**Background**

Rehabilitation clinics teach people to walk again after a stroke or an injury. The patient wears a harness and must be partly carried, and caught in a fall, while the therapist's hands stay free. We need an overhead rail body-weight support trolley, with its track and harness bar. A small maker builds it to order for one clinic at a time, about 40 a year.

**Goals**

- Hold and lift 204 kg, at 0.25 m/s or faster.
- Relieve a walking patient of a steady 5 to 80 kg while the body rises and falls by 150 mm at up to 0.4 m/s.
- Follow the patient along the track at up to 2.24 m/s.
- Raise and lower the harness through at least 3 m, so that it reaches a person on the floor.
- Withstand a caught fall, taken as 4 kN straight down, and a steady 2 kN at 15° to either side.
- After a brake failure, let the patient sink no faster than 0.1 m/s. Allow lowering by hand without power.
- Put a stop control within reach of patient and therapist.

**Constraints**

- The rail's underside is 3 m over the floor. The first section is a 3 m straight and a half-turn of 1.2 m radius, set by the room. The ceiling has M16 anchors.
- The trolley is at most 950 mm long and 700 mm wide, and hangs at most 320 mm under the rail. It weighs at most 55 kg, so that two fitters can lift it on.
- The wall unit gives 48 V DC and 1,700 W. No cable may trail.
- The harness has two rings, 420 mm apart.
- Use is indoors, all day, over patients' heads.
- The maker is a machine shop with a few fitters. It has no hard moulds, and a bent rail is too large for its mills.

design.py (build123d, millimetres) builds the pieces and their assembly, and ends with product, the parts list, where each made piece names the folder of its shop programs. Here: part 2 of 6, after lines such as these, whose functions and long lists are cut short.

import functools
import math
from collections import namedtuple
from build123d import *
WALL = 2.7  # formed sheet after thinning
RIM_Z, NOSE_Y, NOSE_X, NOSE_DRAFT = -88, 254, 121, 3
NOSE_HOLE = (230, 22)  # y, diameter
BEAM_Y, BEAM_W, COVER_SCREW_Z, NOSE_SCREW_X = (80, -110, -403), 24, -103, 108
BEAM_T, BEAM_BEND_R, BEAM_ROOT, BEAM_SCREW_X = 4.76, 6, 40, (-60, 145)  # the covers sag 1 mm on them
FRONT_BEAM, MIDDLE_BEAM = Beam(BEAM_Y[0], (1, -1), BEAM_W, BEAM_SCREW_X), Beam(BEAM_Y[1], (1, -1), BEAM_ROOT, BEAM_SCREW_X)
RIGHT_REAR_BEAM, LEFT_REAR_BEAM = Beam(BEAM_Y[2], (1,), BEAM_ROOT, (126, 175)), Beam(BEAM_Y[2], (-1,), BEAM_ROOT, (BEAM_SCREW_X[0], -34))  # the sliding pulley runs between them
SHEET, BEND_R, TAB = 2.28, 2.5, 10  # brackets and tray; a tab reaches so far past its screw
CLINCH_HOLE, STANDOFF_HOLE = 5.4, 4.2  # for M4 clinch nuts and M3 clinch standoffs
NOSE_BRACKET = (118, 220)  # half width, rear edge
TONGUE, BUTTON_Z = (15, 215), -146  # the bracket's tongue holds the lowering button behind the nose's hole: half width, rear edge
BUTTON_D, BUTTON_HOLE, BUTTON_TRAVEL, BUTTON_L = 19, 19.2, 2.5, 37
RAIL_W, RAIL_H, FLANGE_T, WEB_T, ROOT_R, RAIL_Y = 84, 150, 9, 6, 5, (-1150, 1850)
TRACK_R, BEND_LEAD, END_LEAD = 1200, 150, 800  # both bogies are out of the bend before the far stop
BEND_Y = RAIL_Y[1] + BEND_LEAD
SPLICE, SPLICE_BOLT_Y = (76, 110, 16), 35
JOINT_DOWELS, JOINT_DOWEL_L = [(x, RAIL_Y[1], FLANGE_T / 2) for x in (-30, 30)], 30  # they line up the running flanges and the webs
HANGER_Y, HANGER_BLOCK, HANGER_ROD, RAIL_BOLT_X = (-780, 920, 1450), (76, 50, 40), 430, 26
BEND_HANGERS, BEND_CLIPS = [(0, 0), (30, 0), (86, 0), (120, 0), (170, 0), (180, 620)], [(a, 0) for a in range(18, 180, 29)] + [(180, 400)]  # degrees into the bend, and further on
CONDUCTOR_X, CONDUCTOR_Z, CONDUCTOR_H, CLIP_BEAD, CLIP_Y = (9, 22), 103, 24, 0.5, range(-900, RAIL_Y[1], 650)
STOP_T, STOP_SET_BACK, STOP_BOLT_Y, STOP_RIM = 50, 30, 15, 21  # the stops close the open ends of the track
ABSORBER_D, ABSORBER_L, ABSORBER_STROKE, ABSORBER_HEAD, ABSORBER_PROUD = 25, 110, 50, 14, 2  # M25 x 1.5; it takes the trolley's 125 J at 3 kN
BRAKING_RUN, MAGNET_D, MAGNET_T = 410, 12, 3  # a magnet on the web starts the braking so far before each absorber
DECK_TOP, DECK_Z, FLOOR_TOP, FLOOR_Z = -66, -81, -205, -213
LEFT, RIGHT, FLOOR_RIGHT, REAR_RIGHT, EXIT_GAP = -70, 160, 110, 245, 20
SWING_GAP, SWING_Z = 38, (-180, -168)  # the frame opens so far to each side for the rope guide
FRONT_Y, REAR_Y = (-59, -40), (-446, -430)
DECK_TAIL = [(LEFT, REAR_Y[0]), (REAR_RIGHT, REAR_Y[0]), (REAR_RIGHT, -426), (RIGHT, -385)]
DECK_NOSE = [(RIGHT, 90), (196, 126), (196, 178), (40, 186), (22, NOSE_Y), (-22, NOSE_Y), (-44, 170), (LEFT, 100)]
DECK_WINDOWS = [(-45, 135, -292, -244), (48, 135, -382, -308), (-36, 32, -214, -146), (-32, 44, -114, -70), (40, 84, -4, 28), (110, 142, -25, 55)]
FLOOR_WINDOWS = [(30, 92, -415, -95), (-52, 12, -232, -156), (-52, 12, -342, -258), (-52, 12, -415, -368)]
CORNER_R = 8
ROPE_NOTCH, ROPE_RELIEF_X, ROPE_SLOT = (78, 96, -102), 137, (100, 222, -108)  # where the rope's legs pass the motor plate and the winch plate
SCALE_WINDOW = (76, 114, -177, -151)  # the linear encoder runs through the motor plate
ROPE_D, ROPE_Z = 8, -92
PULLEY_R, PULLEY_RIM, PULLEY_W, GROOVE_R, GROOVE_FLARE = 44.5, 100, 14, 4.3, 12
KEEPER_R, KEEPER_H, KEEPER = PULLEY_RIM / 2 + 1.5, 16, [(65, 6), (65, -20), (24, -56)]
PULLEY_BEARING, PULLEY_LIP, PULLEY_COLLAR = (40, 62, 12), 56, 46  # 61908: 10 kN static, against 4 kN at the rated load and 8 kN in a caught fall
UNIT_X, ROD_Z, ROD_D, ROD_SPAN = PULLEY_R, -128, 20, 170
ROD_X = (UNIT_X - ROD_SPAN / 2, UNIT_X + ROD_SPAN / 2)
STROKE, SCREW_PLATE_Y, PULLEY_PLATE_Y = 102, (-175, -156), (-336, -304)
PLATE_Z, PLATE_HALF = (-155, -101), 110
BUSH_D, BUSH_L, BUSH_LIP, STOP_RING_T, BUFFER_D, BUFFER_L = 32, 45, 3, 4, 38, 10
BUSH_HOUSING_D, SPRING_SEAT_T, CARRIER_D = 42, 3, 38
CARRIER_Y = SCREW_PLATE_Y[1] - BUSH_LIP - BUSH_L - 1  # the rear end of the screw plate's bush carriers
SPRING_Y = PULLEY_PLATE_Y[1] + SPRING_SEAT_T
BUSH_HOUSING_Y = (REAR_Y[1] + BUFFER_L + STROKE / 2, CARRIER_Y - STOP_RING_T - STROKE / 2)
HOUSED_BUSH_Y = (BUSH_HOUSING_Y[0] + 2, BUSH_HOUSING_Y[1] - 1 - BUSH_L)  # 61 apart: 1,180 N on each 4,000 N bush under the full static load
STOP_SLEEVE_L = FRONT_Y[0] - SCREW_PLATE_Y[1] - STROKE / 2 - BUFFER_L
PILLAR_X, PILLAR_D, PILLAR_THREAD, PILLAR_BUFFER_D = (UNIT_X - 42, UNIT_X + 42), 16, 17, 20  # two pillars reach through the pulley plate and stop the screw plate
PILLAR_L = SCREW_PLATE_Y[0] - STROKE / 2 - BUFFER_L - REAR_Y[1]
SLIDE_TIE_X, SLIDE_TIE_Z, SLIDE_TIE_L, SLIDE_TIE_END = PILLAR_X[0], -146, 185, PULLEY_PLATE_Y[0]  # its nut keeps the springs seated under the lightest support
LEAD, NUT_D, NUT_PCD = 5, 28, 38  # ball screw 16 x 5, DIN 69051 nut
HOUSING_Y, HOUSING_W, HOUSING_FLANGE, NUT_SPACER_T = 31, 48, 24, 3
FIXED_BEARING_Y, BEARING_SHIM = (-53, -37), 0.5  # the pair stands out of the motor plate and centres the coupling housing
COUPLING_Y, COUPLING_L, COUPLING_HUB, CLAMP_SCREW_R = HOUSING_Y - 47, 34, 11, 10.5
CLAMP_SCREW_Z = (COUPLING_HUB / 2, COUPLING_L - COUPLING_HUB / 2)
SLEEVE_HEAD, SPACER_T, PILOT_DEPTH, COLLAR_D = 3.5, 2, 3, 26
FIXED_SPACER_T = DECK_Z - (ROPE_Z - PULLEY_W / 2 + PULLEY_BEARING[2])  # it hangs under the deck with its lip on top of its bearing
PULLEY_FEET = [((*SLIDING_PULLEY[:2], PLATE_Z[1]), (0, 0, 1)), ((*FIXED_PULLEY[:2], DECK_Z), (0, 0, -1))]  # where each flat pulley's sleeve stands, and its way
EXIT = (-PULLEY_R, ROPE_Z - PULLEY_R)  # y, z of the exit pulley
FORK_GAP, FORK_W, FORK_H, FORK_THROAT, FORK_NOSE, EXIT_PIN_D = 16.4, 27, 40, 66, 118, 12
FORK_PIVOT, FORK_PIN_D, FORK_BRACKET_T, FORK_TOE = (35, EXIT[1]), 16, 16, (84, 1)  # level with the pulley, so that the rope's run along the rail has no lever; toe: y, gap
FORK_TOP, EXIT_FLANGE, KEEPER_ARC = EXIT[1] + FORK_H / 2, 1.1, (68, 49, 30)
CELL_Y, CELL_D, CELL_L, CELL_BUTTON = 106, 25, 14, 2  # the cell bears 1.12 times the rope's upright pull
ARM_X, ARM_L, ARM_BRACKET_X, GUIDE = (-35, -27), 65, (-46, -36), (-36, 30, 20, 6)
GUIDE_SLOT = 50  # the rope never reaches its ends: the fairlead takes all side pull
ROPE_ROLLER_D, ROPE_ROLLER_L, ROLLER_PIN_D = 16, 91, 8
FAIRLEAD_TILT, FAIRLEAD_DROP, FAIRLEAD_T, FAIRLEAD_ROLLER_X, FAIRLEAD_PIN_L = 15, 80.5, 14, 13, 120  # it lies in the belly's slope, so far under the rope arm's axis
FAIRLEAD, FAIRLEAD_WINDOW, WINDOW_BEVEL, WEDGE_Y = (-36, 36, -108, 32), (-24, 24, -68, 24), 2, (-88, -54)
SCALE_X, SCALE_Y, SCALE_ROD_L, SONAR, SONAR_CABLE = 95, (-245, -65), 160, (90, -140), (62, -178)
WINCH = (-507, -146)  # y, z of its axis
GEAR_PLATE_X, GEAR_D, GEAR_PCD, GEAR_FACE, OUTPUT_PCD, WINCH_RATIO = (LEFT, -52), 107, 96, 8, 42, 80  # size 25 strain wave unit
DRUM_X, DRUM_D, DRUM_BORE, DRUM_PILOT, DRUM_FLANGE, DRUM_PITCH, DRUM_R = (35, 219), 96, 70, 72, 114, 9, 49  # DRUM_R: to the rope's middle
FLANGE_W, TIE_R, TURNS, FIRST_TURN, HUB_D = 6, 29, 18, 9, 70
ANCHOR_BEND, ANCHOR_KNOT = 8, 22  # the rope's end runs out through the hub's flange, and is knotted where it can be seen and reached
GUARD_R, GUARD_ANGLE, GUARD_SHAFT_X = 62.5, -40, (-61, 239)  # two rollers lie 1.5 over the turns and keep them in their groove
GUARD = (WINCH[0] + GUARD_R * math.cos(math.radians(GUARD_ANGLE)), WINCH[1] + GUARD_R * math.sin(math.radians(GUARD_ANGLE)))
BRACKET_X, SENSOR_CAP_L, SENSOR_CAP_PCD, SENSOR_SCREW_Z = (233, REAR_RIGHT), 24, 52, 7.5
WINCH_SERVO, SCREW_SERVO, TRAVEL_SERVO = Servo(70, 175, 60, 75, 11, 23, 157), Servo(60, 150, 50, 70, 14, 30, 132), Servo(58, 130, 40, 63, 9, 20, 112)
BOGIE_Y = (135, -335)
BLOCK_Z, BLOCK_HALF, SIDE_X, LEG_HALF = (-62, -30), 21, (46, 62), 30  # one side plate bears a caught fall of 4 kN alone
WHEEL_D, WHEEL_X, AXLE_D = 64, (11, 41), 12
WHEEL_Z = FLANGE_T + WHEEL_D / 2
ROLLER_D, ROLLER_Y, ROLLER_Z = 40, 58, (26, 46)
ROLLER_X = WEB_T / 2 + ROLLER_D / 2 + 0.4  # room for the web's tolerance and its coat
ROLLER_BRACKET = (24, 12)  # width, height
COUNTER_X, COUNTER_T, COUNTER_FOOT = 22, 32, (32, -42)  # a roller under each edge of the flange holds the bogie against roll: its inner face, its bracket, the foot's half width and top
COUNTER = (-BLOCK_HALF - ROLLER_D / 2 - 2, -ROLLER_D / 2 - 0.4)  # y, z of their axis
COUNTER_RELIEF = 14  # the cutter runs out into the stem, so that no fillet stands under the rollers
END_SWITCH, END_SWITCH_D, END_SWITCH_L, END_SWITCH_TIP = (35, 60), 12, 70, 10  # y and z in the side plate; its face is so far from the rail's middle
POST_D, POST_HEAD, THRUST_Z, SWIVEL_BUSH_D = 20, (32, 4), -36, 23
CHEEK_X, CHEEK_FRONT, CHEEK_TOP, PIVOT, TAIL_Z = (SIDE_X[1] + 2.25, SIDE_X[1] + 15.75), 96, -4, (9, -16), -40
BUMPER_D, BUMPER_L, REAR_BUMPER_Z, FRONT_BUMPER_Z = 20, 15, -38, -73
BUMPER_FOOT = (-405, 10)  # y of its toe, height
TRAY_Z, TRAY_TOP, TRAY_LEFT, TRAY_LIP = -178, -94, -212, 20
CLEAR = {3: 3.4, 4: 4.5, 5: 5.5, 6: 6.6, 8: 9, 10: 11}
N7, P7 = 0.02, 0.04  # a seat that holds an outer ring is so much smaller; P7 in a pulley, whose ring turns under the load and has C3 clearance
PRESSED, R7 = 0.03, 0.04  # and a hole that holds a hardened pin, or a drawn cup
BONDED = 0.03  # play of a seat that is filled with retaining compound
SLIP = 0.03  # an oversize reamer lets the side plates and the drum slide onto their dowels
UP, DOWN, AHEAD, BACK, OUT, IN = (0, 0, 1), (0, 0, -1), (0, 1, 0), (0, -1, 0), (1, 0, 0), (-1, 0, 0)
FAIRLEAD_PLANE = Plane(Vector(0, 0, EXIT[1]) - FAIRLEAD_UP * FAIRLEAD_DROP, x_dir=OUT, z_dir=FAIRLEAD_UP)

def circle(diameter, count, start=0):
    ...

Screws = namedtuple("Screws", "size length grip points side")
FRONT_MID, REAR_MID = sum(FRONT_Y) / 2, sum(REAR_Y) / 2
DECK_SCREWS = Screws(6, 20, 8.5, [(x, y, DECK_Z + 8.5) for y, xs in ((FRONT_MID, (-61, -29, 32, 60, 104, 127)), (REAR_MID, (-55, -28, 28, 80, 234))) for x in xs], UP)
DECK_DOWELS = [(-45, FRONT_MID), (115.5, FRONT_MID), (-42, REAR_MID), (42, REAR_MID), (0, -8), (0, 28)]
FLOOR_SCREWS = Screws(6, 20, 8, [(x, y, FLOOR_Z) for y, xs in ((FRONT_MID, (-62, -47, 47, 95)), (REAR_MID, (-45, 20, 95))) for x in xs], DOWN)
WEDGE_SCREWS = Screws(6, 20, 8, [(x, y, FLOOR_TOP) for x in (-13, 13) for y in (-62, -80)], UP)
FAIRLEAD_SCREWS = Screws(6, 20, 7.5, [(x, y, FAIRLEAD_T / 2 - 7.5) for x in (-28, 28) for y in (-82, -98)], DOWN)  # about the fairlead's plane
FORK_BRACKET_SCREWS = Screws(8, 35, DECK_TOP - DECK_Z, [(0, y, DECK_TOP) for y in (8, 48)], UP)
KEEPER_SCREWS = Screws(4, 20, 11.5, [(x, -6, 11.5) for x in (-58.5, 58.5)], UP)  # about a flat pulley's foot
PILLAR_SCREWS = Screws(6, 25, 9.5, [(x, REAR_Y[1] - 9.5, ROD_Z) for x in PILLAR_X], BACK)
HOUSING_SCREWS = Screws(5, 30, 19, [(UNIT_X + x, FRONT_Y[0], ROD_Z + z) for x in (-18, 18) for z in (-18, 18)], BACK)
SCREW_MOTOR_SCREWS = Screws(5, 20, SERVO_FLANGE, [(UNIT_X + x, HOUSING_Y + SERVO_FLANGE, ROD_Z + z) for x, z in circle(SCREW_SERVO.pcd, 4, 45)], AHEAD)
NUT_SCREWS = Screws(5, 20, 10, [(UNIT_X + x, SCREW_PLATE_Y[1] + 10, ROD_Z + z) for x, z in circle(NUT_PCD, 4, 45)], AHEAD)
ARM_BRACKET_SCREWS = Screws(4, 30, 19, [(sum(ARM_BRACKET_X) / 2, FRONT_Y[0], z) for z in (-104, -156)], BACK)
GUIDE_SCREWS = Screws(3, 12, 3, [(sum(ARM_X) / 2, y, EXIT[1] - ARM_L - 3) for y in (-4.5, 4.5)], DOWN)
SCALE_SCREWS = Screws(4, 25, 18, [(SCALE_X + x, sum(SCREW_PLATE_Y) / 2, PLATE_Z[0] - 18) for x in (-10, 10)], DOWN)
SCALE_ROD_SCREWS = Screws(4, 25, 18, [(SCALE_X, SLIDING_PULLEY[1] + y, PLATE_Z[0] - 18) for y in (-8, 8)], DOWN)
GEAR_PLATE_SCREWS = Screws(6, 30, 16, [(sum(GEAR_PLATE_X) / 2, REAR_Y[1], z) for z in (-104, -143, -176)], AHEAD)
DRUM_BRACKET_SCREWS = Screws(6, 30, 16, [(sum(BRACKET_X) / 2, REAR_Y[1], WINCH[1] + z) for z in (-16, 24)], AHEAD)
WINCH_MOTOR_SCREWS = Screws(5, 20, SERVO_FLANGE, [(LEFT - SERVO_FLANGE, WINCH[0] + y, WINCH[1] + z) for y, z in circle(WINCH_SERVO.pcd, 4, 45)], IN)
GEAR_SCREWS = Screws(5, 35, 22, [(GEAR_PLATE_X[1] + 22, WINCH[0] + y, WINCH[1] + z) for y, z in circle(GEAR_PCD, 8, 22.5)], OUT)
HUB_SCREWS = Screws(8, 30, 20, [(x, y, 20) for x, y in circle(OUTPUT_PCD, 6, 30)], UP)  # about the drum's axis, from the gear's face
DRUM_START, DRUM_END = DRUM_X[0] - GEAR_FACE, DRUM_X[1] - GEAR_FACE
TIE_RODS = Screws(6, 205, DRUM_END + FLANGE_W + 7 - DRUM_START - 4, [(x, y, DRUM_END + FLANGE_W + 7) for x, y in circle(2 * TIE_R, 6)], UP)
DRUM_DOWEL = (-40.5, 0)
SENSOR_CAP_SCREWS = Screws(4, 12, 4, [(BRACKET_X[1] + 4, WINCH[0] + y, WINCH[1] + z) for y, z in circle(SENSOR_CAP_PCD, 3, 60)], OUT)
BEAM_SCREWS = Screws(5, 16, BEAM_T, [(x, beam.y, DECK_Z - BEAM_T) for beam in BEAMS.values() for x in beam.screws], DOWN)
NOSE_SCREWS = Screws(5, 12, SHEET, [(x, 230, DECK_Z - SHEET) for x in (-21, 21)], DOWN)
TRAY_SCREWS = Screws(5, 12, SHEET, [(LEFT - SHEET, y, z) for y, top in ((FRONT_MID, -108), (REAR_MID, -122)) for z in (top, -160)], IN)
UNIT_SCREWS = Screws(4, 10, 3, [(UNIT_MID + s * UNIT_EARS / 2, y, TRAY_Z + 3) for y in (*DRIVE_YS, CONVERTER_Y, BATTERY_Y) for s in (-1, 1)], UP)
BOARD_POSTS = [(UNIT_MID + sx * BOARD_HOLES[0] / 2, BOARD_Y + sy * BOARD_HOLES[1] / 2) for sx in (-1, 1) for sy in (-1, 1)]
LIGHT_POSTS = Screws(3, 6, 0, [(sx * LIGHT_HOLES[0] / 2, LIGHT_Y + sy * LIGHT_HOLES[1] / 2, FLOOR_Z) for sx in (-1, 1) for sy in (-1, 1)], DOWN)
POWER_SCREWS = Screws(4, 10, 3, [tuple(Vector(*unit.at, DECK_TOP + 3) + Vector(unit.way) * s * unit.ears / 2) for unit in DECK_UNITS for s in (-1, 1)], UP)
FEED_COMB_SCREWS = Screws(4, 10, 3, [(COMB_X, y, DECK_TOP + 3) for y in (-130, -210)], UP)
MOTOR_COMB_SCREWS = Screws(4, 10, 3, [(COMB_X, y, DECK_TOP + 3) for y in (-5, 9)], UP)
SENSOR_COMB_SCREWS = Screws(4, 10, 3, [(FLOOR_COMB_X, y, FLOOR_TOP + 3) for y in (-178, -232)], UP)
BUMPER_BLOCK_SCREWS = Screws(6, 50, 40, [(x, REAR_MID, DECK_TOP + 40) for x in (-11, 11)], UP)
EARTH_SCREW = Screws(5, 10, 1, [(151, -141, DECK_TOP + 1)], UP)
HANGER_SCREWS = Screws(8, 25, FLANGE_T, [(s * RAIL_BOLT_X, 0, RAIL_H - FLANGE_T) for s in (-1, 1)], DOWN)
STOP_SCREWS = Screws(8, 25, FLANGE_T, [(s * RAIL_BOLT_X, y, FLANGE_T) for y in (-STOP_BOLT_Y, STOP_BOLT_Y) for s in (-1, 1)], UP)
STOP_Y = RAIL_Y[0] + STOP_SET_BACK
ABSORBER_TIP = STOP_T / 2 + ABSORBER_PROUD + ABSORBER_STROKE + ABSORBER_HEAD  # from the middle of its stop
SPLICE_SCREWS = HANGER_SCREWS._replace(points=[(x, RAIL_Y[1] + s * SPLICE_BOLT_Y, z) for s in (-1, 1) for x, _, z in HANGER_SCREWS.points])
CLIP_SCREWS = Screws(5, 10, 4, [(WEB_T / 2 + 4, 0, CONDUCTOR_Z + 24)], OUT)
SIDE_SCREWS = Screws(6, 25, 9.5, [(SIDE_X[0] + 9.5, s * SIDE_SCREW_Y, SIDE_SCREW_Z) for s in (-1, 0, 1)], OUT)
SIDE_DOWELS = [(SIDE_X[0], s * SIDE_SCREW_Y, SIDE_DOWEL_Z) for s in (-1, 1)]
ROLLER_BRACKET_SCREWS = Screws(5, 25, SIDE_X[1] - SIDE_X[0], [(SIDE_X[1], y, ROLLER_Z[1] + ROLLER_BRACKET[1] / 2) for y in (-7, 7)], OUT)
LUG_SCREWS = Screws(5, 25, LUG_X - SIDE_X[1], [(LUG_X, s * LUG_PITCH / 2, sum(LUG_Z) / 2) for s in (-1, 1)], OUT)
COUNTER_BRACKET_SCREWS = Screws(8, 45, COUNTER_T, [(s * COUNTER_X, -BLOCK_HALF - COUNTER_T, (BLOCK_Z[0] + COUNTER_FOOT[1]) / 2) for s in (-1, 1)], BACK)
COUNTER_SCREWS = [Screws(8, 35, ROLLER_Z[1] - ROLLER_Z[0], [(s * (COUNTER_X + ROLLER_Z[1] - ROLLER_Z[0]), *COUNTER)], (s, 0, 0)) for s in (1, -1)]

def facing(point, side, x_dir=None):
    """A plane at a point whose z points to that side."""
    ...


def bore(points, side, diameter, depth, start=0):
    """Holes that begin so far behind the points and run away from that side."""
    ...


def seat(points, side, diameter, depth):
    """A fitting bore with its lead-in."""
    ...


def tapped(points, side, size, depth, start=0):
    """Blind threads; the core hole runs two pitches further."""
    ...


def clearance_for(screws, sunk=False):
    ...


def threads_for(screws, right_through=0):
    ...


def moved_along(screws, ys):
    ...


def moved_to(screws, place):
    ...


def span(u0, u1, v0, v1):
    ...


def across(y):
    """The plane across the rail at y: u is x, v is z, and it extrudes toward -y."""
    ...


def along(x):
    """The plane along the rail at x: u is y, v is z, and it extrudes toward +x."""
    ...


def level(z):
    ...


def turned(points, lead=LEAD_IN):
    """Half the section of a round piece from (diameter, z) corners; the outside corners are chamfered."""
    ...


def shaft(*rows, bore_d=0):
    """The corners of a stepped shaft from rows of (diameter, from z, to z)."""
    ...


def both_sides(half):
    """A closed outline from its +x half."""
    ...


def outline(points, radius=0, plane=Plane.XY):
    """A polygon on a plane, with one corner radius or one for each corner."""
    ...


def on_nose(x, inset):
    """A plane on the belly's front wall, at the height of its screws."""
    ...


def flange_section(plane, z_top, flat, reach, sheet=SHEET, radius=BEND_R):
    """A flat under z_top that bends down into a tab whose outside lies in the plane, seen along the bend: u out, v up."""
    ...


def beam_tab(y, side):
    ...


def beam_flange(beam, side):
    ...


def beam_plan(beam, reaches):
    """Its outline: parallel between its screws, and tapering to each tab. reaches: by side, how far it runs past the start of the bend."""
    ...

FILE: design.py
def cover_beam(beam):
    """An arm under the deck, bent down at its tip to the lean of the side cover."""
    with BuildPart() as arm:
        extrude(outline(beam_plan(beam, {side: [-TAB] for side in beam.sides}), plane=level(DECK_Z - BEAM_T)), BEAM_T)
        for side in beam.sides:
            extrude(beam_flange(beam, side)[0], BEAM_W / 2, both=True)
        with Locations(*[beam_tab(beam.y, side) for side in beam.sides]):
            Cylinder(CLINCH_HOLE / 2, 3 * BEAM_T, mode=Mode.SUBTRACT)
        clearance_for(BEAM_SCREWS)
    return arm.part


def make_front_beam():
    return cover_beam(FRONT_BEAM)


def make_middle_beam():
    return cover_beam(MIDDLE_BEAM)


def make_right_rear_beam():
    return cover_beam(RIGHT_REAR_BEAM)


def make_left_rear_beam():
    return cover_beam(LEFT_REAR_BEAM)


def nose_y(z, inset):
    """The belly's front wall at a height, so far inside its skin."""
    lean = math.radians(NOSE_DRAFT)
    return NOSE_Y + (z - COVER_SCREW_Z) * math.tan(lean) - inset / math.cos(lean)


def make_nose_bracket():
    (half, rear), (tongue, tip), top = NOSE_BRACKET, TONGUE, BUTTON_Z + SHEET
    outside, inside = ([(nose_y(z, inset), z) for z in (COVER_SCREW_Z, low)] + [(tip, low)] for inset, low in ((WALL, BUTTON_Z), (WALL + SHEET, top)))
    with BuildPart() as bracket:
        extrude(flange_section(on_nose(0, WALL), DECK_Z, 60, TAB)[0], half, both=True)
        split(bisect_by=across(rear), keep=Keep.BOTTOM)
        extrude(outline(outside + inside[::-1], (0, BEND_R + SHEET, 0, 0, BEND_R, 0), along(0)), tongue, both=True)
        with Locations(*[on_nose(s * NOSE_SCREW_X, WALL) for s in (-1, 1)]):
            Cylinder(CLINCH_HOLE / 2, 3 * SHEET, mode=Mode.SUBTRACT)
        clearance_for(NOSE_SCREWS)
        bore([(0, NOSE_HOLE[0], top)], UP, BUTTON_HOLE, SHEET)
    return bracket.part


TRAY_WINDOWS = [(-400, -270, -156, -112), (-250, -160, -169, -142)]  # for air and for cables
TRAY_CORNER = [(-130, REAR_Y[0]), (TRAY_LEFT + 16, -398)]  # cut off to clear the hull


def make_electronics_tray():
    bottom, lip = TRAY_Z - SHEET, TRAY_Z + TRAY_LIP
    section = [(LEFT, TRAY_TOP), (LEFT, bottom), (TRAY_LEFT, bottom), (TRAY_LEFT, lip), (TRAY_LEFT + SHEET, lip), (TRAY_LEFT + SHEET, TRAY_Z), (LEFT - SHEET, TRAY_Z), (LEFT - SHEET, TRAY_TOP)]
    with BuildPart() as tray:
        extrude(outline(section, (0, BEND_R + SHEET, BEND_R + SHEET, 0, 0, BEND_R, BEND_R, 0), across(FRONT_Y[1])), FRONT_Y[1] - REAR_Y[0])
        corner = [*TRAY_CORNER, (TRAY_LEFT, TRAY_CORNER[1][1]), (TRAY_LEFT, REAR_Y[0])]
        extrude(outline(corner, plane=level(bottom)), TRAY_LIP + SHEET, mode=Mode.SUBTRACT)
        for window in TRAY_WINDOWS:
            extrude(outline(span(*window), CORNER_R, along(LEFT - SHEET)), SHEET, mode=Mode.SUBTRACT)
        clearance_for(TRAY_SCREWS)
        bore(UNIT_SCREWS.points, UP, CLINCH_HOLE, SHEET, UNIT_SCREWS.grip)
        bore([(x, y, TRAY_Z) for x, y in BOARD_POSTS], UP, STANDOFF_HOLE, SHEET)
    return tray.part


# ================================================================ rail

def on_bend(angle, further=0):
    """The track's frame so many degrees into the bend, which turns toward +x."""
    return Pos(TRACK_R, BEND_Y, 0) * Rot(0, 0, -angle) * Pos(-TRACK_R, further, 0)


NEAR_STOP, FAR_STOP = Pos(0, STOP_Y, 0), on_bend(180, END_LEAD - STOP_SET_BACK)
BUMPER_TIPS = (REAR_Y[0] - BUMPER_L, NOSE_Y + BUMPER_L)
END_SWITCH_Y = (BOGIE_Y[1] - END_SWITCH[0], BOGIE_Y[0] + END_SWITCH[0])  # 540 apart, so that each switch meets only the magnet at its own end
MAGNET_SCREWS = [moved_to(Screws(3, 8, MAGNET_T, [(-WEB_T / 2 - MAGNET_T, s * (ABSORBER_TIP + BRAKING_RUN) + y - tip, END_SWITCH[1])], IN), stop)
                 for stop, s, y, tip in zip((NEAR_STOP, FAR_STOP), (1, -1), END_SWITCH_Y, BUMPER_TIPS)]


def straight_run(section):
    with BuildPart() as run:
        extrude(section.moved(Pos(0, RAIL_Y[1], 0)), RAIL_Y[1] - RAIL_Y[0], dir=BACK)
    return run.part


def bent_run(section):
    with BuildPart() as run:
        revolve(section.moved(on_bend(0)), Axis((TRACK_R, BEND_Y, 0), DOWN), 180)
        for angle, lead in ((0, BEND_LEAD), (180, END_LEAD)):
            extrude(section.moved(on_bend(angle)), lead, dir=BACK)
    return run.part


def rail_section():
    half, web, top = RAIL_W / 2, WEB_T / 2, RAIL_H - FLANGE_T
    corners = both_sides([(half, 0), (half, FLANGE_T), (web, FLANGE_T), (web, top), (half, top), (half, RAIL_H)])
    return outline(corners, [ROOT_R if abs(x) == web else 1 for x, _ in corners], across(0))


RAIL_BOLTS = [moved_along(HANGER_SCREWS, [*HANGER_Y, RAIL_Y[1] - SPLICE_BOLT_Y]), moved_along(STOP_SCREWS, [STOP_Y])]
BEND_BOLTS = [moved_along(HANGER_SCREWS, [RAIL_Y[1] + SPLICE_BOLT_Y]), *[moved_to(HANGER_SCREWS, on_bend(*a)) for a in BEND_HANGERS], moved_to(STOP_SCREWS, FAR_STOP)]
RAIL_WEB_SCREWS, BEND_WEB_SCREWS = [moved_along(CLIP_SCREWS, CLIP_Y), MAGNET_SCREWS[0]], [*[moved_to(CLIP_SCREWS, on_bend(*a)) for a in BEND_CLIPS], MAGNET_SCREWS[1]]
RAIL_PIN_PLAYS = (0, BONDED)  # in the straight, the dowel is pressed and the diamond pin is bonded


def drilled_rail(run, bolts, web_screws, joint_side, plays=(0, 0)):
    with BuildPart() as rail:
        add(run)
        for screws in bolts:
            clearance_for(screws)
        for screws in web_screws:
            bore(screws.points, screws.side, screws.size, screws.grip + WEB_T + 1)
        for point, play in zip(JOINT_DOWELS, plays):
            dowel_holes([point], joint_side, JOINT_DOWEL_L / 2 + 2, play)
    return rail.part


def make_rail():
    return drilled_rail(straight_run(rail_section()), RAIL_BOLTS, RAIL_WEB_SCREWS, AHEAD, RAIL_PIN_PLAYS)


def make_rail_bend():
    return drilled_rail(bent_run(rail_section()), BEND_BOLTS, BEND_WEB_SCREWS, BACK)


def make_splice_plate():
    width, length, thickness = SPLICE
    with BuildPart() as plate:
        extrude(outline(span(-width / 2, width / 2, RAIL_Y[1] - length / 2, RAIL_Y[1] + length / 2), 4, level(RAIL_H)), thickness)
        threads_for(SPLICE_SCREWS, thickness)
    return plate.part


def make_hanger_block():
    length, width, height = HANGER_BLOCK
    with BuildPart() as block:
        extrude(outline(span(-length / 2, length / 2, -width / 2, width / 2), 4, level(RAIL_H)), height)
        bore([(0, 0, RAIL_H + height)], UP, 16, height)
        threads_for(HANGER_SCREWS)
    return block.part


def rail_stop(z):
    """A block under the rail that holds a shock absorber at the height of one of the trolley's bumpers."""
    with BuildPart() as stop:
        extrude(outline(both_sides([(RAIL_W / 2, 0), (RAIL_W / 2, -28), (STOP_RIM, z - STOP_RIM)]), (2, 10, 6, 6, 10, 2), across(STOP_T / 2)), STOP_T)
        bore([(0, STOP_T / 2, z)], AHEAD, ABSORBER_D, STOP_T)
        threads_for(STOP_SCREWS)
    return stop.part


def make_rail_stop():
    return rail_stop(REAR_BUMPER_Z)


def make_front_stop():
    return rail_stop(FRONT_BUMPER_Z)


# ================================================================ frame

def dowel_holes(points, side, depth, play=0):
    bore(points, side, 5 + play, depth)


def keeper_screws(foot):
    return moved_to(KEEPER_SCREWS, facing(*foot).location)


def make_deck():
    thick, pulley = DECK_TOP - DECK_Z, [PULLEY_FEET[1][0]]
    with BuildPart() as deck:
        extrude(outline(DECK_TAIL + DECK_NOSE, (3, 3, 6, 30, 30, 30, 16, 16, 4, 4, 60, 30), level(DECK_Z)), thick)
        for window in DECK_WINDOWS:
            extrude(outline(span(*window), 12, level(DECK_Z)), thick, mode=Mode.SUBTRACT)
        posts = [(0, y, DECK_Z) for y in BOGIE_Y]
        bore(posts, DOWN, POST_HEAD[0] + 1, POST_HEAD[1])
        bore(posts, DOWN, POST_D, thick)
        bore(pulley, DOWN, 20, PILOT_DEPTH)
        bore([*pulley, (0, CELL_Y, DECK_Z)], DOWN, 8, thick)
        clearance_for(DECK_SCREWS, sunk=True)
        clearance_for(FORK_BRACKET_SCREWS)
        dowel_holes([(*DECK_DOWELS[k], DECK_TOP) for k in (1, 2, 4)], UP, thick)
        with BuildSketch(level(DECK_Z)):
            for k, turn in ((0, 0), (3, 0), (5, 90)):  # the rod post is free across the rail until the guide rods have set its place; the other slots lie along their dowel pairs
                with Locations(DECK_DOWELS[k]):
                    SlotOverall(7, 5.05, rotation=turn)
        extrude(amount=thick, mode=Mode.SUBTRACT)
        for screws in (POWER_SCREWS, FEED_COMB_SCREWS, MOTOR_COMB_SCREWS, BUMPER_BLOCK_SCREWS, EARTH_SCREW, BEAM_SCREWS, NOSE_SCREWS, keeper_screws(PULLEY_FEET[1])):
            threads_for(screws, thick)
        tapped([(0, NOSE_Y, FRONT_BUMPER_Z)], AHEAD, 6, 12)
    return deck.part


def make_lower_frame():
    thick, notch = FLOOR_TOP - FLOOR_Z, (SWING_GAP, WEDGE_Y[1] + 2)
    edge = [(LEFT, REAR_Y[0]), (FLOOR_RIGHT, REAR_Y[0]), (FLOOR_RIGHT, FRONT_Y[1]), (notch[0], FRONT_Y[1]), notch, (-notch[0], notch[1]), (-notch[0], FRONT_Y[1]), (LEFT, FRONT_Y[1])]
    with BuildPart() as floor:
        extrude(outline(edge, (3, 3, 3, 3, CORNER_R, CORNER_R, 3, 3), level(FLOOR_Z)), thick)
        for window in FLOOR_WINDOWS:
            extrude(outline(span(*window), 12, level(FLOOR_Z)), thick, mode=Mode.SUBTRACT)
        clearance_for(FLOOR_SCREWS)
        clearance_for(WEDGE_SCREWS)
        threads_for(LIGHT_POSTS, thick)
        threads_for(SENSOR_COMB_SCREWS, thick)
    return floor.part


def end_plate_holes(y, thick):
    """What the three end plates share: rod seats, and the threads and dowels for deck, lower frame and tray."""
    seat([(x, y, ROD_Z) for x in ROD_X], AHEAD, ROD_D, thick)
    for screws in (DECK_SCREWS, FLOOR_SCREWS, TRAY_SCREWS):
        threads_for(screws)
    dowel_holes([(x, y, DECK_Z) for x, y in DECK_DOWELS], UP, 10)


def make_motor_plate():
    thick, (left, right, floor) = FRONT_Y[1] - FRONT_Y[0], ROPE_NOTCH
    notches = [(RIGHT, floor), (ROPE_RELIEF_X, floor), (ROPE_RELIEF_X, DECK_Z), (right, DECK_Z), (right, floor), (left, floor), (left, DECK_Z)]
    edge = [(EXIT_GAP, SWING_Z[1]), (SWING_GAP, SWING_Z[0]), (SWING_GAP, FLOOR_TOP), (FLOOR_RIGHT, FLOOR_TOP), (RIGHT, -170), *notches, (EXIT_GAP, DECK_Z)]
    with BuildPart() as plate:
        extrude(outline(edge, (3, 8, 0, 0, 8, 4, 8, 0, 0, 8, 8, 0, 0), across(FRONT_Y[1])), thick)
        extrude(outline(span(*SCALE_WINDOW), 5, across(FRONT_Y[1])), thick, mode=Mode.SUBTRACT)
        end_plate_holes(FRONT_Y[1], thick)
        seat([(UNIT_X, FRONT_Y[1], ROD_Z)], AHEAD, 28, FRONT_Y[1] - FIXED_BEARING_Y[0])  # two 7001 bearings
        bore([(UNIT_X, FRONT_Y[1], ROD_Z)], AHEAD, 24, thick)
        bore([(SONAR[0], FRONT_Y[1], SONAR[1])], AHEAD, 12, thick)  # M12 x 1
        bore([(SONAR_CABLE[0], FRONT_Y[1], SONAR_CABLE[1])], AHEAD, 12.5, thick)
        bore([(RIGHT, FRONT_MID, ROD_Z)], OUT, 6, RIGHT - ROD_X[1])
        clearance_for(HOUSING_SCREWS)
    return plate.part

def make_rod_post():
    thick = FRONT_Y[1] - FRONT_Y[0]
    with BuildPart() as post:
        extrude(outline([(LEFT, FLOOR_TOP), (-SWING_GAP, FLOOR_TOP), (-SWING_GAP, SWING_Z[0]), (-EXIT_GAP, SWING_Z[1]), (-EXIT_GAP, DECK_Z), (LEFT, DECK_Z)], (0, 0, 8, 3, 0, 0), across(FRONT_Y[1])), thick)
        end_plate_holes(FRONT_Y[1], thick)
        bore([(LEFT, FRONT_MID, ROD_Z)], IN, 6, ROD_X[0] - LEFT)
        clearance_for(ARM_BRACKET_SCREWS)
    return post.part


def make_winch_plate():
    thick, (left, right, floor) = REAR_Y[1] - REAR_Y[0], ROPE_SLOT
    edge = [(LEFT, FLOOR_TOP), (150, FLOOR_TOP), (REAR_RIGHT, -172), (REAR_RIGHT, DECK_Z), (right, DECK_Z), (right, floor), (left, floor), (left, DECK_Z), (LEFT, DECK_Z)]
    with BuildPart() as plate:
        extrude(outline(edge, (0, 8, 4, 0, 0, CORNER_R, CORNER_R, 0, 0), across(REAR_Y[1])), thick)
        extrude(outline(span(-25, 80, -181, -158), 10, across(REAR_Y[1])), thick, mode=Mode.SUBTRACT)
        end_plate_holes(REAR_Y[1], thick)
        seat([(UNIT_X, REAR_Y[1], ROD_Z)], AHEAD, 26, thick)  # the 6000 bearing floats
        clearance_for(PILLAR_SCREWS, sunk=True)
        clearance_for(GEAR_PLATE_SCREWS)
        clearance_for(DRUM_BRACKET_SCREWS)
    return plate.part


def make_bumper_block():
    (rear, front), (toe, foot), top = REAR_Y, BUMPER_FOOT, DECK_TOP + BUMPER_BLOCK_SCREWS.grip
    edge = [(rear, DECK_TOP), (toe, DECK_TOP), (toe, DECK_TOP + foot), (front, DECK_TOP + foot + 6), (front, top), (rear, top)]
    with BuildPart() as block:
        extrude(outline(edge, (0, 0, 3, 9, 3, 0), along(0)), 17, both=True)  # the idler bogie swings past it
        clearance_for(BUMPER_BLOCK_SCREWS)
        bore([(0, rear, REAR_BUMPER_Z)], BACK, 6, front - rear)
    return block.part


# ================================================================ series elastic unit

def sliding_plate(ys):
    thick = ys[1] - ys[0]
    with BuildPart() as plate:
        extrude(outline(span(UNIT_X - PLATE_HALF, UNIT_X + PLATE_HALF, *PLATE_Z), 16, across(ys[1])), thick)
    return plate.part


def make_screw_plate():
    with BuildPart() as plate:
        add(sliding_plate(SCREW_PLATE_Y))
        thick = SCREW_PLATE_Y[1] - SCREW_PLATE_Y[0]
        rods = [(x, SCREW_PLATE_Y[0], ROD_Z) for x in ROD_X]
        seat(rods, BACK, CARRIER_D, thick - BUSH_LIP)
        bore(rods, BACK, ROD_D + 2, thick)  # the lip keeps the buffer's load off the bush
        seat([(UNIT_X, SCREW_PLATE_Y[1], ROD_Z)], AHEAD, NUT_D, thick)
        threads_for(NUT_SCREWS, thick)
        threads_for(SCALE_SCREWS)
        bore([(SLIDE_TIE_X, SCREW_PLATE_Y[0], SLIDE_TIE_Z)], BACK, 6, thick)
    return plate.part


def make_pulley_plate():
    thick, top = PULLEY_PLATE_Y[1] - PULLEY_PLATE_Y[0], [PULLEY_FEET[0][0]]
    with BuildPart() as plate:
        add(sliding_plate(PULLEY_PLATE_Y))
        seat([(x, PULLEY_PLATE_Y[1], ROD_Z) for x in ROD_X], AHEAD, BUSH_HOUSING_D, thick)
        bore([(UNIT_X, PULLEY_PLATE_Y[1], ROD_Z)], AHEAD, 18, thick)
        bore([(x, PULLEY_PLATE_Y[1], ROD_Z) for x in PILLAR_X], AHEAD, PILLAR_BUFFER_D + 2, thick)
        bore([(SLIDE_TIE_X, PULLEY_PLATE_Y[1], SLIDE_TIE_Z)], AHEAD, 7, thick)
        bore(top, UP, 20, PILOT_DEPTH)
        bore(top, UP, 8, PLATE_Z[1] - ROD_Z)
        threads_for(SCALE_ROD_SCREWS)
        threads_for(keeper_screws(PULLEY_FEET[0]))
    return plate.part


def make_bush_housing():
    """Along z, which is y of the trolley. It holds two ball bushes apart, seats and guides a spring, and is the stop that bears the static load."""
    (rear, front), (first, second), outside = BUSH_HOUSING_Y, HOUSED_BUSH_Y, BUSH_HOUSING_D - BONDED
    inside = [(BUSH_D, front), (BUSH_D, second), (25, second), (25, first + BUSH_L), (BUSH_D, first + BUSH_L), (BUSH_D, rear)]
    with BuildPart() as housing:
        revolve(turned(shaft((outside, rear, PULLEY_PLATE_Y[1]), (PLATE_Z[1] - PLATE_Z[0], PULLEY_PLATE_Y[1], SPRING_Y), (outside, SPRING_Y, front))[1:-1] + inside), Axis.Z)
    return housing.part


def make_bush_carrier():
    """Along z, which is y of the trolley. It stands in the screw plate, houses a ball bush over its whole length, and guides a spring."""
    face, floor = SCREW_PLATE_Y[0], SCREW_PLATE_Y[1] - BUSH_LIP
    with BuildPart() as carrier:
        revolve(turned(shaft((BUSH_HOUSING_D, CARRIER_Y, face), (CARRIER_D - BONDED, face, floor - 0.3), bore_d=BUSH_D)), Axis.Z)
    return carrier.part


def stop_pillar_blank():
    with BuildPart() as pillar:
        revolve(turned(shaft((PILLAR_D, 0, PILLAR_L))), Axis.Z)
    return pillar.part


def make_stop_pillar():
    with BuildPart() as pillar:
        add(stop_pillar_blank())
        tapped([(0, 0, 0)], DOWN, 6, PILLAR_THREAD)
        tapped([(0, 0, PILLAR_L)], UP, 6, PILLAR_THREAD)
    return pillar.part


def make_stop_sleeve():
    with BuildPart() as sleeve:
        revolve(turned(shaft((BUFFER_D, 0, STOP_SLEEVE_L), bore_d=ROD_D + 0.2)), Axis.Z)
    return sleeve.part


def make_coupling_housing():
    square, axis, length = SCREW_SERVO.square / 2, [(UNIT_X, HOUSING_Y, ROD_Z)], HOUSING_Y - FRONT_Y[1]
    with BuildPart() as housing:
        for half, radius, depth in ((square, 4, HOUSING_FLANGE), (HOUSING_W / 2, 5, length)):
            extrude(outline(span(UNIT_X - half, UNIT_X + half, ROD_Z - half, ROD_Z + half), radius, across(HOUSING_Y)), depth)
        seat(axis, AHEAD, SCREW_SERVO.pilot, 3)
        bore(axis, AHEAD, 36, length - 8)
        bore(axis, AHEAD, 24, length)
        seat([(UNIT_X, FRONT_Y[1], ROD_Z)], BACK, 28, FIXED_BEARING_Y[1] + BEARING_SHIM - FRONT_Y[1])  # a shim, chosen at assembly, clamps the outer rings
        bore([(UNIT_X + square, COUPLING_Y + z, ROD_Z + CLAMP_SCREW_R) for z in CLAMP_SCREW_Z], OUT, 8, square)  # in line with the coupling's clamp screws
        threads_for(SCREW_MOTOR_SCREWS)
        threads_for(HOUSING_SCREWS)
    return housing.part


def make_bearing_spacer():
    with BuildPart() as spacer:
        revolve(turned(shaft((16.5, 0, NUT_SPACER_T), bore_d=12.1), 0), Axis.Z)
    return spacer.part


GROOVE_MID = PULLEY_R - ROPE_D / 2 + GROOVE_R


def make_pulley():
    """Both flat pulleys lie with the lip on top, so that their weight and the rope hold them on their bearings."""
    half, fit, width = PULLEY_W / 2, PULLEY_BEARING[1] - P7, PULLEY_BEARING[2]
    with BuildPart() as pulley:
        revolve(turned([(fit, -half), (PULLEY_RIM, -half), (PULLEY_RIM, half), (PULLEY_LIP, half), (PULLEY_LIP, width - half), (fit, width - half)]), Axis.Z)  # 61908 bearing
        with BuildSketch(Plane.XZ):
            with BuildLine():
                floor = CenterArc((GROOVE_MID, 0), GROOVE_R, 90 + GROOVE_FLARE, 180 - 2 * GROOVE_FLARE)
                Polyline(floor @ 1, floor @ 1 + (floor % 1) * 7, floor @ 0 - (floor % 0) * 7, floor @ 0)
            make_face()
        revolve(axis=Axis.Z, mode=Mode.SUBTRACT)
    return pulley.part


def pulley_sleeve(spacer):
    """From under its head, which clamps the inner ring on a spacer; its pilot takes the rope's pull."""
    fit, step = PULLEY_BEARING[0] - 0.01, PULLEY_BEARING[2] + spacer - 0.5
    length = step + PILOT_DEPTH
    with BuildPart() as sleeve:
        revolve(turned([(9, -length), (19.98, -length), (19.98, -step), (fit, -step), (fit, 0), (PULLEY_COLLAR, 0), (PULLEY_COLLAR, SLEEVE_HEAD), (18, SLEEVE_HEAD), (9, SLEEVE_HEAD - 4.5)]), Axis.Z)  # ISO 10642 M8 head
    return sleeve.part


def make_pulley_sleeve():
    return pulley_sleeve(SPACER_T)


def make_fixed_pulley_sleeve():
    return pulley_sleeve(FIXED_SPACER_T)


def pulley_spacer(thick):
    with BuildPart() as spacer:
        revolve(turned(shaft((PULLEY_COLLAR, 0, thick), bore_d=PULLEY_BEARING[0] + 0.1), 0), Axis.Z)
    return spacer.part


def make_pulley_spacer():
    return pulley_spacer(SPACER_T)


def make_fixed_pulley_spacer():
    return pulley_spacer(FIXED_SPACER_T)


def make_rope_keeper():
    """About a flat pulley's foot; it closes the groove wherever the rope lies in it."""
    with BuildPart() as keeper:
        with BuildSketch():
            add(outline(both_sides(KEEPER), (2, 10, 10, 10, 10, 2)))
            Circle(KEEPER_R, mode=Mode.SUBTRACT)
            Rectangle(2 * KEEPER_R, KEEPER_R, align=(Align.CENTER, Align.MIN), mode=Mode.SUBTRACT)
        extrude(amount=KEEPER_H)
        clearance_for(KEEPER_SCREWS, sunk=True)
    return keeper.part


def make_fork_bracket():
    """Under the deck. It carries the fork's pivot, its heel is the exit pulley's rope keeper, and its toe catches the fork if the load cell gives way."""
    (y, z), (toe, gap), boss = FORK_PIVOT, FORK_TOE, 17
    heel = [(EXIT[0] + KEEPER_R * math.cos(a), EXIT[1] + KEEPER_R * math.sin(a)) for a in map(math.radians, KEEPER_ARC)]
    with BuildPart() as bracket:
        with BuildSketch(along(0)):
            with BuildLine():
                ThreePointArc(*heel)
                chin = CenterArc((y, z), boss, 210, 150)
                Line(heel[-1], chin @ 0)
                Polyline(chin @ 1, (y + boss, FORK_TOP + gap), (toe, FORK_TOP + gap), (toe, -98), (58, DECK_Z), (heel[0][0], DECK_Z), heel[0])
            make_face()
            fillet(vertices().sort_by_distance((y + boss, FORK_TOP + gap))[0], CORNER_R)
        extrude(amount=FORK_BRACKET_T / 2, both=True)
        seat([(FORK_BRACKET_T / 2, y, z)], OUT, NEEDLE_OD - R7, FORK_BRACKET_T)  # HK1616
        threads_for(FORK_BRACKET_SCREWS)
        dowel_holes([(*p, DECK_Z) for p in DECK_DOWELS[-2:]], UP, 10)
    return bracket.part


def make_exit_fork():
    """A lever on its pivot: the exit pulley hangs between its cheeks, and its nose presses up on the load cell."""
    inner, outer, tail = FORK_GAP / 2, FORK_W / 2, EXIT[0] - FORK_H / 2
    edge = both_sides([(outer, FORK_NOSE), (outer, tail), (inner, tail), (inner, FORK_THROAT)])
    with BuildPart() as fork:
        extrude(outline(edge, (6, 2, 0, 5.6, 5.6, 0, 2, 6), level(FORK_TOP - FORK_H)), FORK_H)
        seat([(outer, *EXIT)], OUT, EXIT_PIN_D, FORK_W)
        seat([(outer, *FORK_PIVOT)], OUT, FORK_PIN_D - PRESSED, FORK_W)
        tapped([(0, CELL_Y, FORK_TOP)], UP, 8, 20)
    return fork.part


def make_exit_pin():
    slip, groove = EXIT_PIN_D - 0.02, FORK_W + 0.1
    with BuildPart() as pin:
        revolve(turned(shaft((18, -2.5, 0), (slip, 0, groove), (11.5, groove, groove + 1.3), (slip, groove + 1.3, FORK_W + 3.5))), Axis.Z)  # DIN 471 12 x 1
    return pin.part


def make_exit_sleeve():
    """Two are bonded into the exit pulley's bearing, so that it keeps its play and the pulley goes into the fork as one piece."""
    with BuildPart() as sleeve:
        revolve(turned(shaft((PULLEY_BEARING[0] - BONDED, -6.5, 0), (PULLEY_COLLAR, 0, EXIT_FLANGE), bore_d=EXIT_PIN_D + 0.02), 0.3), Axis.Z)
    return sleeve.part


def fairlead_window():
    return outline(span(*FAIRLEAD_WINDOW), 3.5)


def make_fairlead():
    """About its tilted plane. Its two rollers take the rope's side pull, and stop the knot before it reaches the rope guide."""
    with BuildPart() as frame:
        extrude(outline(span(*FAIRLEAD), CORNER_R), FAIRLEAD_T / 2, both=True)
        extrude(fairlead_window(), FAIRLEAD_T / 2, both=True, mode=Mode.SUBTRACT)
        chamfer(frame.faces().sort_by(Axis.Z)[0].inner_wires()[0].edges(), WINDOW_BEVEL)
        bore([(s * FAIRLEAD_ROLLER_X, FAIRLEAD[3], 0) for s in (-1, 1)], AHEAD, ROLLER_PIN_D - PRESSED, FAIRLEAD[3] - FAIRLEAD[2])
        clearance_for(FAIRLEAD_SCREWS, sunk=True)
    return frame.part


def make_fairlead_wedge():
    depth = 30
    with BuildPart() as wedge:
        extrude(outline(span(*WEDGE_Y, FLOOR_Z - depth, FLOOR_Z), plane=along(0)), FAIRLEAD[1], both=True)
        split(bisect_by=FAIRLEAD_PLANE.offset(FAIRLEAD_T / 2))
        threads_for(WEDGE_SCREWS, depth)
        threads_for(moved_to(FAIRLEAD_SCREWS, FAIRLEAD_PLANE.location), depth)
    return wedge.part


def make_rope_roller():
    with BuildPart() as roller:
        revolve(turned(shaft((ROPE_ROLLER_D, 0, ROPE_ROLLER_L), bore_d=ROLLER_PIN_D + 0.2)), Axis.Z)
    return roller.part


def make_arm_bracket():
    thick = ARM_BRACKET_X[1] - ARM_BRACKET_X[0]
    with BuildPart() as bracket:
        extrude(outline([(FRONT_Y[1], -96), (-20, -96), (11, EXIT[1] + 10), (11, EXIT[1] - 10), (-20, -164), (FRONT_Y[1], -164)], (0, 6, 8, 8, 6, 0), along(ARM_BRACKET_X[0])), thick)
        bore([(ARM_BRACKET_X[1], 0, EXIT[1])], OUT, 10, thick)  # M10 x 0.75, the potentiometer's bushing
        threads_for(ARM_BRACKET_SCREWS)
    return bracket.part


def make_rope_arm():
    thick, z, foot = ARM_X[1] - ARM_X[0], EXIT[1], EXIT[1] - ARM_L
    with BuildPart() as arm:
        edge = both_sides([(9, z + 10), (9, z - 8), (6.5, z - 16), (6.5, foot + 22), (9, foot + 15), (9, foot)])
        extrude(outline(edge, (4, 8, 8, 8, 8, 0, 0, 8, 8, 8, 8, 4), along(ARM_X[0])), thick)
        with BuildSketch(along(ARM_X[0])):
            with Locations((0, z - 33)):
                SlotOverall(32, 7, rotation=90)
        extrude(amount=thick, mode=Mode.SUBTRACT)
        bore([(ARM_X[1], 0, z)], OUT, 6, thick)
        bore([(sum(ARM_X) / 2, 0, z + 10)], UP, 4, 10)
        threads_for(GUIDE_SCREWS)
    return arm.part


def make_rope_guide():
    left, right, width, thick = GUIDE
    with BuildPart() as guide:
        with BuildSketch(level(EXIT[1] - ARM_L - thick)):
            with Locations(((left + right) / 2, 0)):
                RectangleRounded(right - left, width, 3)
            RectangleRounded(GUIDE_SLOT, ROPE_D + 1, 3.5, mode=Mode.SUBTRACT)
        extrude(amount=thick)
        clearance_for(GUIDE_SCREWS, sunk=True)
    return guide.part


# ================================================================ winch

def make_gear_plate():
    (y, z), radius, thick = WINCH, 56, GEAR_PLATE_X[1] - GEAR_PLATE_X[0]
    with BuildPart() as plate:
        with BuildSketch(along(GEAR_PLATE_X[0])):
            with BuildLine():
                Polyline((y, z + radius), (REAR_Y[0], z + radius), (REAR_Y[0], z - radius), (y, z - radius))
                ThreePointArc((y, z - radius), (y - radius, z), (y, z + radius))
            make_face()
        extrude(amount=thick)
        seat([(GEAR_PLATE_X[1], y, z)], OUT, WINCH_SERVO.pilot, thick)  # centres both the motor and the gear
        bore([(GEAR_PLATE_X[1], *GUARD)], OUT, ROLLER_PIN_D, GEAR_PLATE_X[1] - GUARD_SHAFT_X[0] + 0.5)
        threads_for(WINCH_MOTOR_SCREWS, thick)
        threads_for(GEAR_SCREWS, thick)
        threads_for(GEAR_PLATE_SCREWS)
    return plate.part


def make_drum_bracket():
    (y, z), radius, thick = WINCH, 33, BRACKET_X[1] - BRACKET_X[0]
    with BuildPart() as bracket:
        extrude(outline(span(y - radius, REAR_Y[0], z - 50, z + radius), (45, 4, 0, radius), along(BRACKET_X[0])), thick)
        seat([(BRACKET_X[1], y, z)], OUT, 42, thick)  # the 6004 bearing floats
        bore([(BRACKET_X[0], *GUARD)], IN, ROLLER_PIN_D, GUARD_SHAFT_X[1] - BRACKET_X[0] + 0.5)
        threads_for(SENSOR_CAP_SCREWS, thick)
        threads_for(DRUM_BRACKET_SCREWS)
    return bracket.part


def make_drum_hub():
    """The drum's pieces lie about its axis, z, from the gear's face."""
    with BuildPart() as hub:
        revolve(turned(shaft((19.98, -3, 0), (HUB_D, 0, DRUM_START - FLANGE_W), (DRUM_FLANGE, DRUM_START - FLANGE_W, DRUM_START), (DRUM_PILOT - 0.05, DRUM_START, DRUM_START + 4))), Axis.Z)
        clearance_for(HUB_SCREWS, sunk=True)
        threads_for(TIE_RODS)
        bore([(*DRUM_DOWEL, DRUM_START)], UP, 5, FLANGE_W)
        seat([(-ANCHOR_BEND, DRUM_R, DRUM_START)], UP, ROPE_D + 1, FLANGE_W)
    return hub.part


def helix_turn(radius, section_r, z, turns=1):
    """Turns of a left-handed coil that starts on +y."""
    path = Helix(DRUM_PITCH, DRUM_PITCH * turns, radius, center=(0, 0, z), lefthand=True, mode=Mode.PRIVATE).rotate(Axis.Z, 90)
    with BuildSketch(Plane((0, radius, z), x_dir=AHEAD, z_dir=OUT)) as section:
        Circle(section_r)
    return Solid.sweep(section.sketch.face(), path, is_frenet=True)


DRUM_GROOVE_MID = DRUM_R - ROPE_D / 2 + GROOVE_R
ANCHOR_Z = DRUM_START + FIRST_TURN


def drum_blank():
    root = 2 * DRUM_R - ROPE_D - 0.4  # the rope's end lies on a plain land beside the hub's flange
    outside = [(root, DRUM_START), (root, ANCHOR_Z - 1), (DRUM_D, ANCHOR_Z + 2), (DRUM_D, DRUM_END)]
    with BuildPart() as drum:
        revolve(turned([(DRUM_PILOT, DRUM_START), *outside, (DRUM_PILOT, DRUM_END), (DRUM_PILOT, DRUM_END - 5), (DRUM_BORE, DRUM_END - 5), (DRUM_BORE, DRUM_START + 5), (DRUM_PILOT, DRUM_START + 5)], 0.3), Axis.Z)
    return drum.part


def make_drum():
    with BuildPart() as drum:
        add(drum_blank())
        groove = helix_turn(DRUM_GROOVE_MID, GROOVE_R, ANCHOR_Z)
        for turn in range(-1, int((DRUM_END - ANCHOR_Z) / DRUM_PITCH) + 2):
            add(groove.moved(Pos(0, 0, turn * DRUM_PITCH)), mode=Mode.SUBTRACT)
        dowel_holes([(*DRUM_DOWEL, DRUM_START)], DOWN, 9, SLIP)
    return drum.part


def make_drum_end():
    flange, bearing, tip = DRUM_END + FLANGE_W, BRACKET_X[0] - GEAR_FACE, BRACKET_X[1] - GEAR_FACE
    with BuildPart() as end:
        revolve(turned(shaft((DRUM_PILOT - 0.05, DRUM_END - 4, DRUM_END), (DRUM_FLANGE, DRUM_END, flange), (COLLAR_D, flange, bearing), (20.01, bearing, tip), (18, tip, tip + 11))), Axis.Z)
        bore([(0, 0, tip + 11)], UP, 6, 14)
        bore([(0, 0, tip + 11)], UP, 5.8, 15)  # the drill runs past the reamer
        bore([(9, 0, tip + SENSOR_SCREW_Z)], OUT, 4, 9)
        clearance_for(TIE_RODS)
    return end.part


def make_sensor_cap():
    with BuildPart() as cap:
        revolve(turned([(36, 0), (62, 0), (62, 4), (42, 4), (42, SENSOR_CAP_L), (10, SENSOR_CAP_L), (10, SENSOR_CAP_L - 8), (36, SENSOR_CAP_L - 8)]), Axis.Z)  # M10 x 0.75
        bore([(x, y, 4) for x, y in circle(SENSOR_CAP_PCD, 3, 60)], UP, CLEAR[4], 4)
        bore([(21, 0, SENSOR_SCREW_Z)], OUT, 5, 6)  # reaches the set screw
    return cap.part


# ================================================================ bogies

def make_bogie_block():
    height = BLOCK_Z[1] - BLOCK_Z[0]
    with BuildPart() as block:
        extrude(outline(span(-SIDE_X[0], SIDE_X[0], -BLOCK_HALF, BLOCK_HALF), plane=level(BLOCK_Z[0])), height)
        seat([(0, 0, BLOCK_Z[1])], UP, THRUST_OD + 1, BLOCK_Z[1] - THRUST_Z)
        bore([(0, 0, BLOCK_Z[1])], UP, SWIVEL_BUSH_D, height)
        for turn, side in ((0, OUT), (180, IN)):
            threads_for(moved_to(SIDE_SCREWS, Rot(0, 0, turn)))
            dowel_holes([(side[0] * x, y, z) for x, y, z in SIDE_DOWELS], side, 10)
        threads_for(COUNTER_BRACKET_SCREWS)
    return block.part


def make_side_plate():
    thick, end, top = SIDE_X[1] - SIDE_X[0], ROLLER_Y + 15, ROLLER_Z[1] + ROLLER_BRACKET[1] + 1
    y, z = END_SWITCH
    half = [(LEG_HALF, BLOCK_Z[0]), (LEG_HALF, 2), (LEG_HALF + 12, 14), (end, 14), (end, top), (y + 18, top), (y + 7, z + 10)]
    radii = [6, 8, 8, 5, 5, 10, 10]
    with BuildPart() as plate:
        extrude(outline(both_sides(half), radii + radii[::-1], along(SIDE_X[0])), thick)
        seat([(SIDE_X[0], 0, WHEEL_Z)], IN, AXLE_D, thick)
        bore([(SIDE_X[1], s * y, z) for s in (-1, 1)], OUT, END_SWITCH_D, thick)  # M12 x 1
        dowel_holes(SIDE_DOWELS, IN, thick, SLIP)
        bore([(SIDE_X[1], s * PIVOT[0], PIVOT[1]) for s in (-1, 1)], OUT, 8, thick)
        clearance_for(SIDE_SCREWS, sunk=True)
        clearance_for(moved_along(ROLLER_BRACKET_SCREWS, (-ROLLER_Y, ROLLER_Y)))
        threads_for(moved_along(LUG_SCREWS, (-ROLLER_Y, ROLLER_Y)), thick)
    return plate.part


def make_counter_bracket():
    """On the bogie block, under the rail; its stem carries the two counter rollers."""
    (half, shoulder), top = COUNTER_FOOT, COUNTER[1] + 11
    edge = both_sides([(half, BLOCK_Z[0]), (half, shoulder), (COUNTER_X, shoulder), (COUNTER_X, top)])
    with BuildPart() as bracket:
        extrude(outline(edge, (3, 3, 0, 2, 2, 0, 3, 3), across(-BLOCK_HALF)), COUNTER_T)
        bore([(s * COUNTER_X, -BLOCK_HALF, shoulder + COUNTER_RELIEF / 2) for s in (-1, 1)], AHEAD, COUNTER_RELIEF, COUNTER_T)
        clearance_for(COUNTER_BRACKET_SCREWS)
        for screws in COUNTER_SCREWS:
            threads_for(screws)
    return bracket.part


def make_roller_bracket():
    width, height = ROLLER_BRACKET
    with BuildPart() as bracket:
        extrude(outline(span(ROLLER_X - 12, SIDE_X[0], -width / 2, width / 2), (10, 0, 0, 10), level(ROLLER_Z[1])), height)
        bore([(ROLLER_X, 0, ROLLER_Z[1] + height)], UP, 8, height)
        threads_for(ROLLER_BRACKET_SCREWS)
    return bracket.part
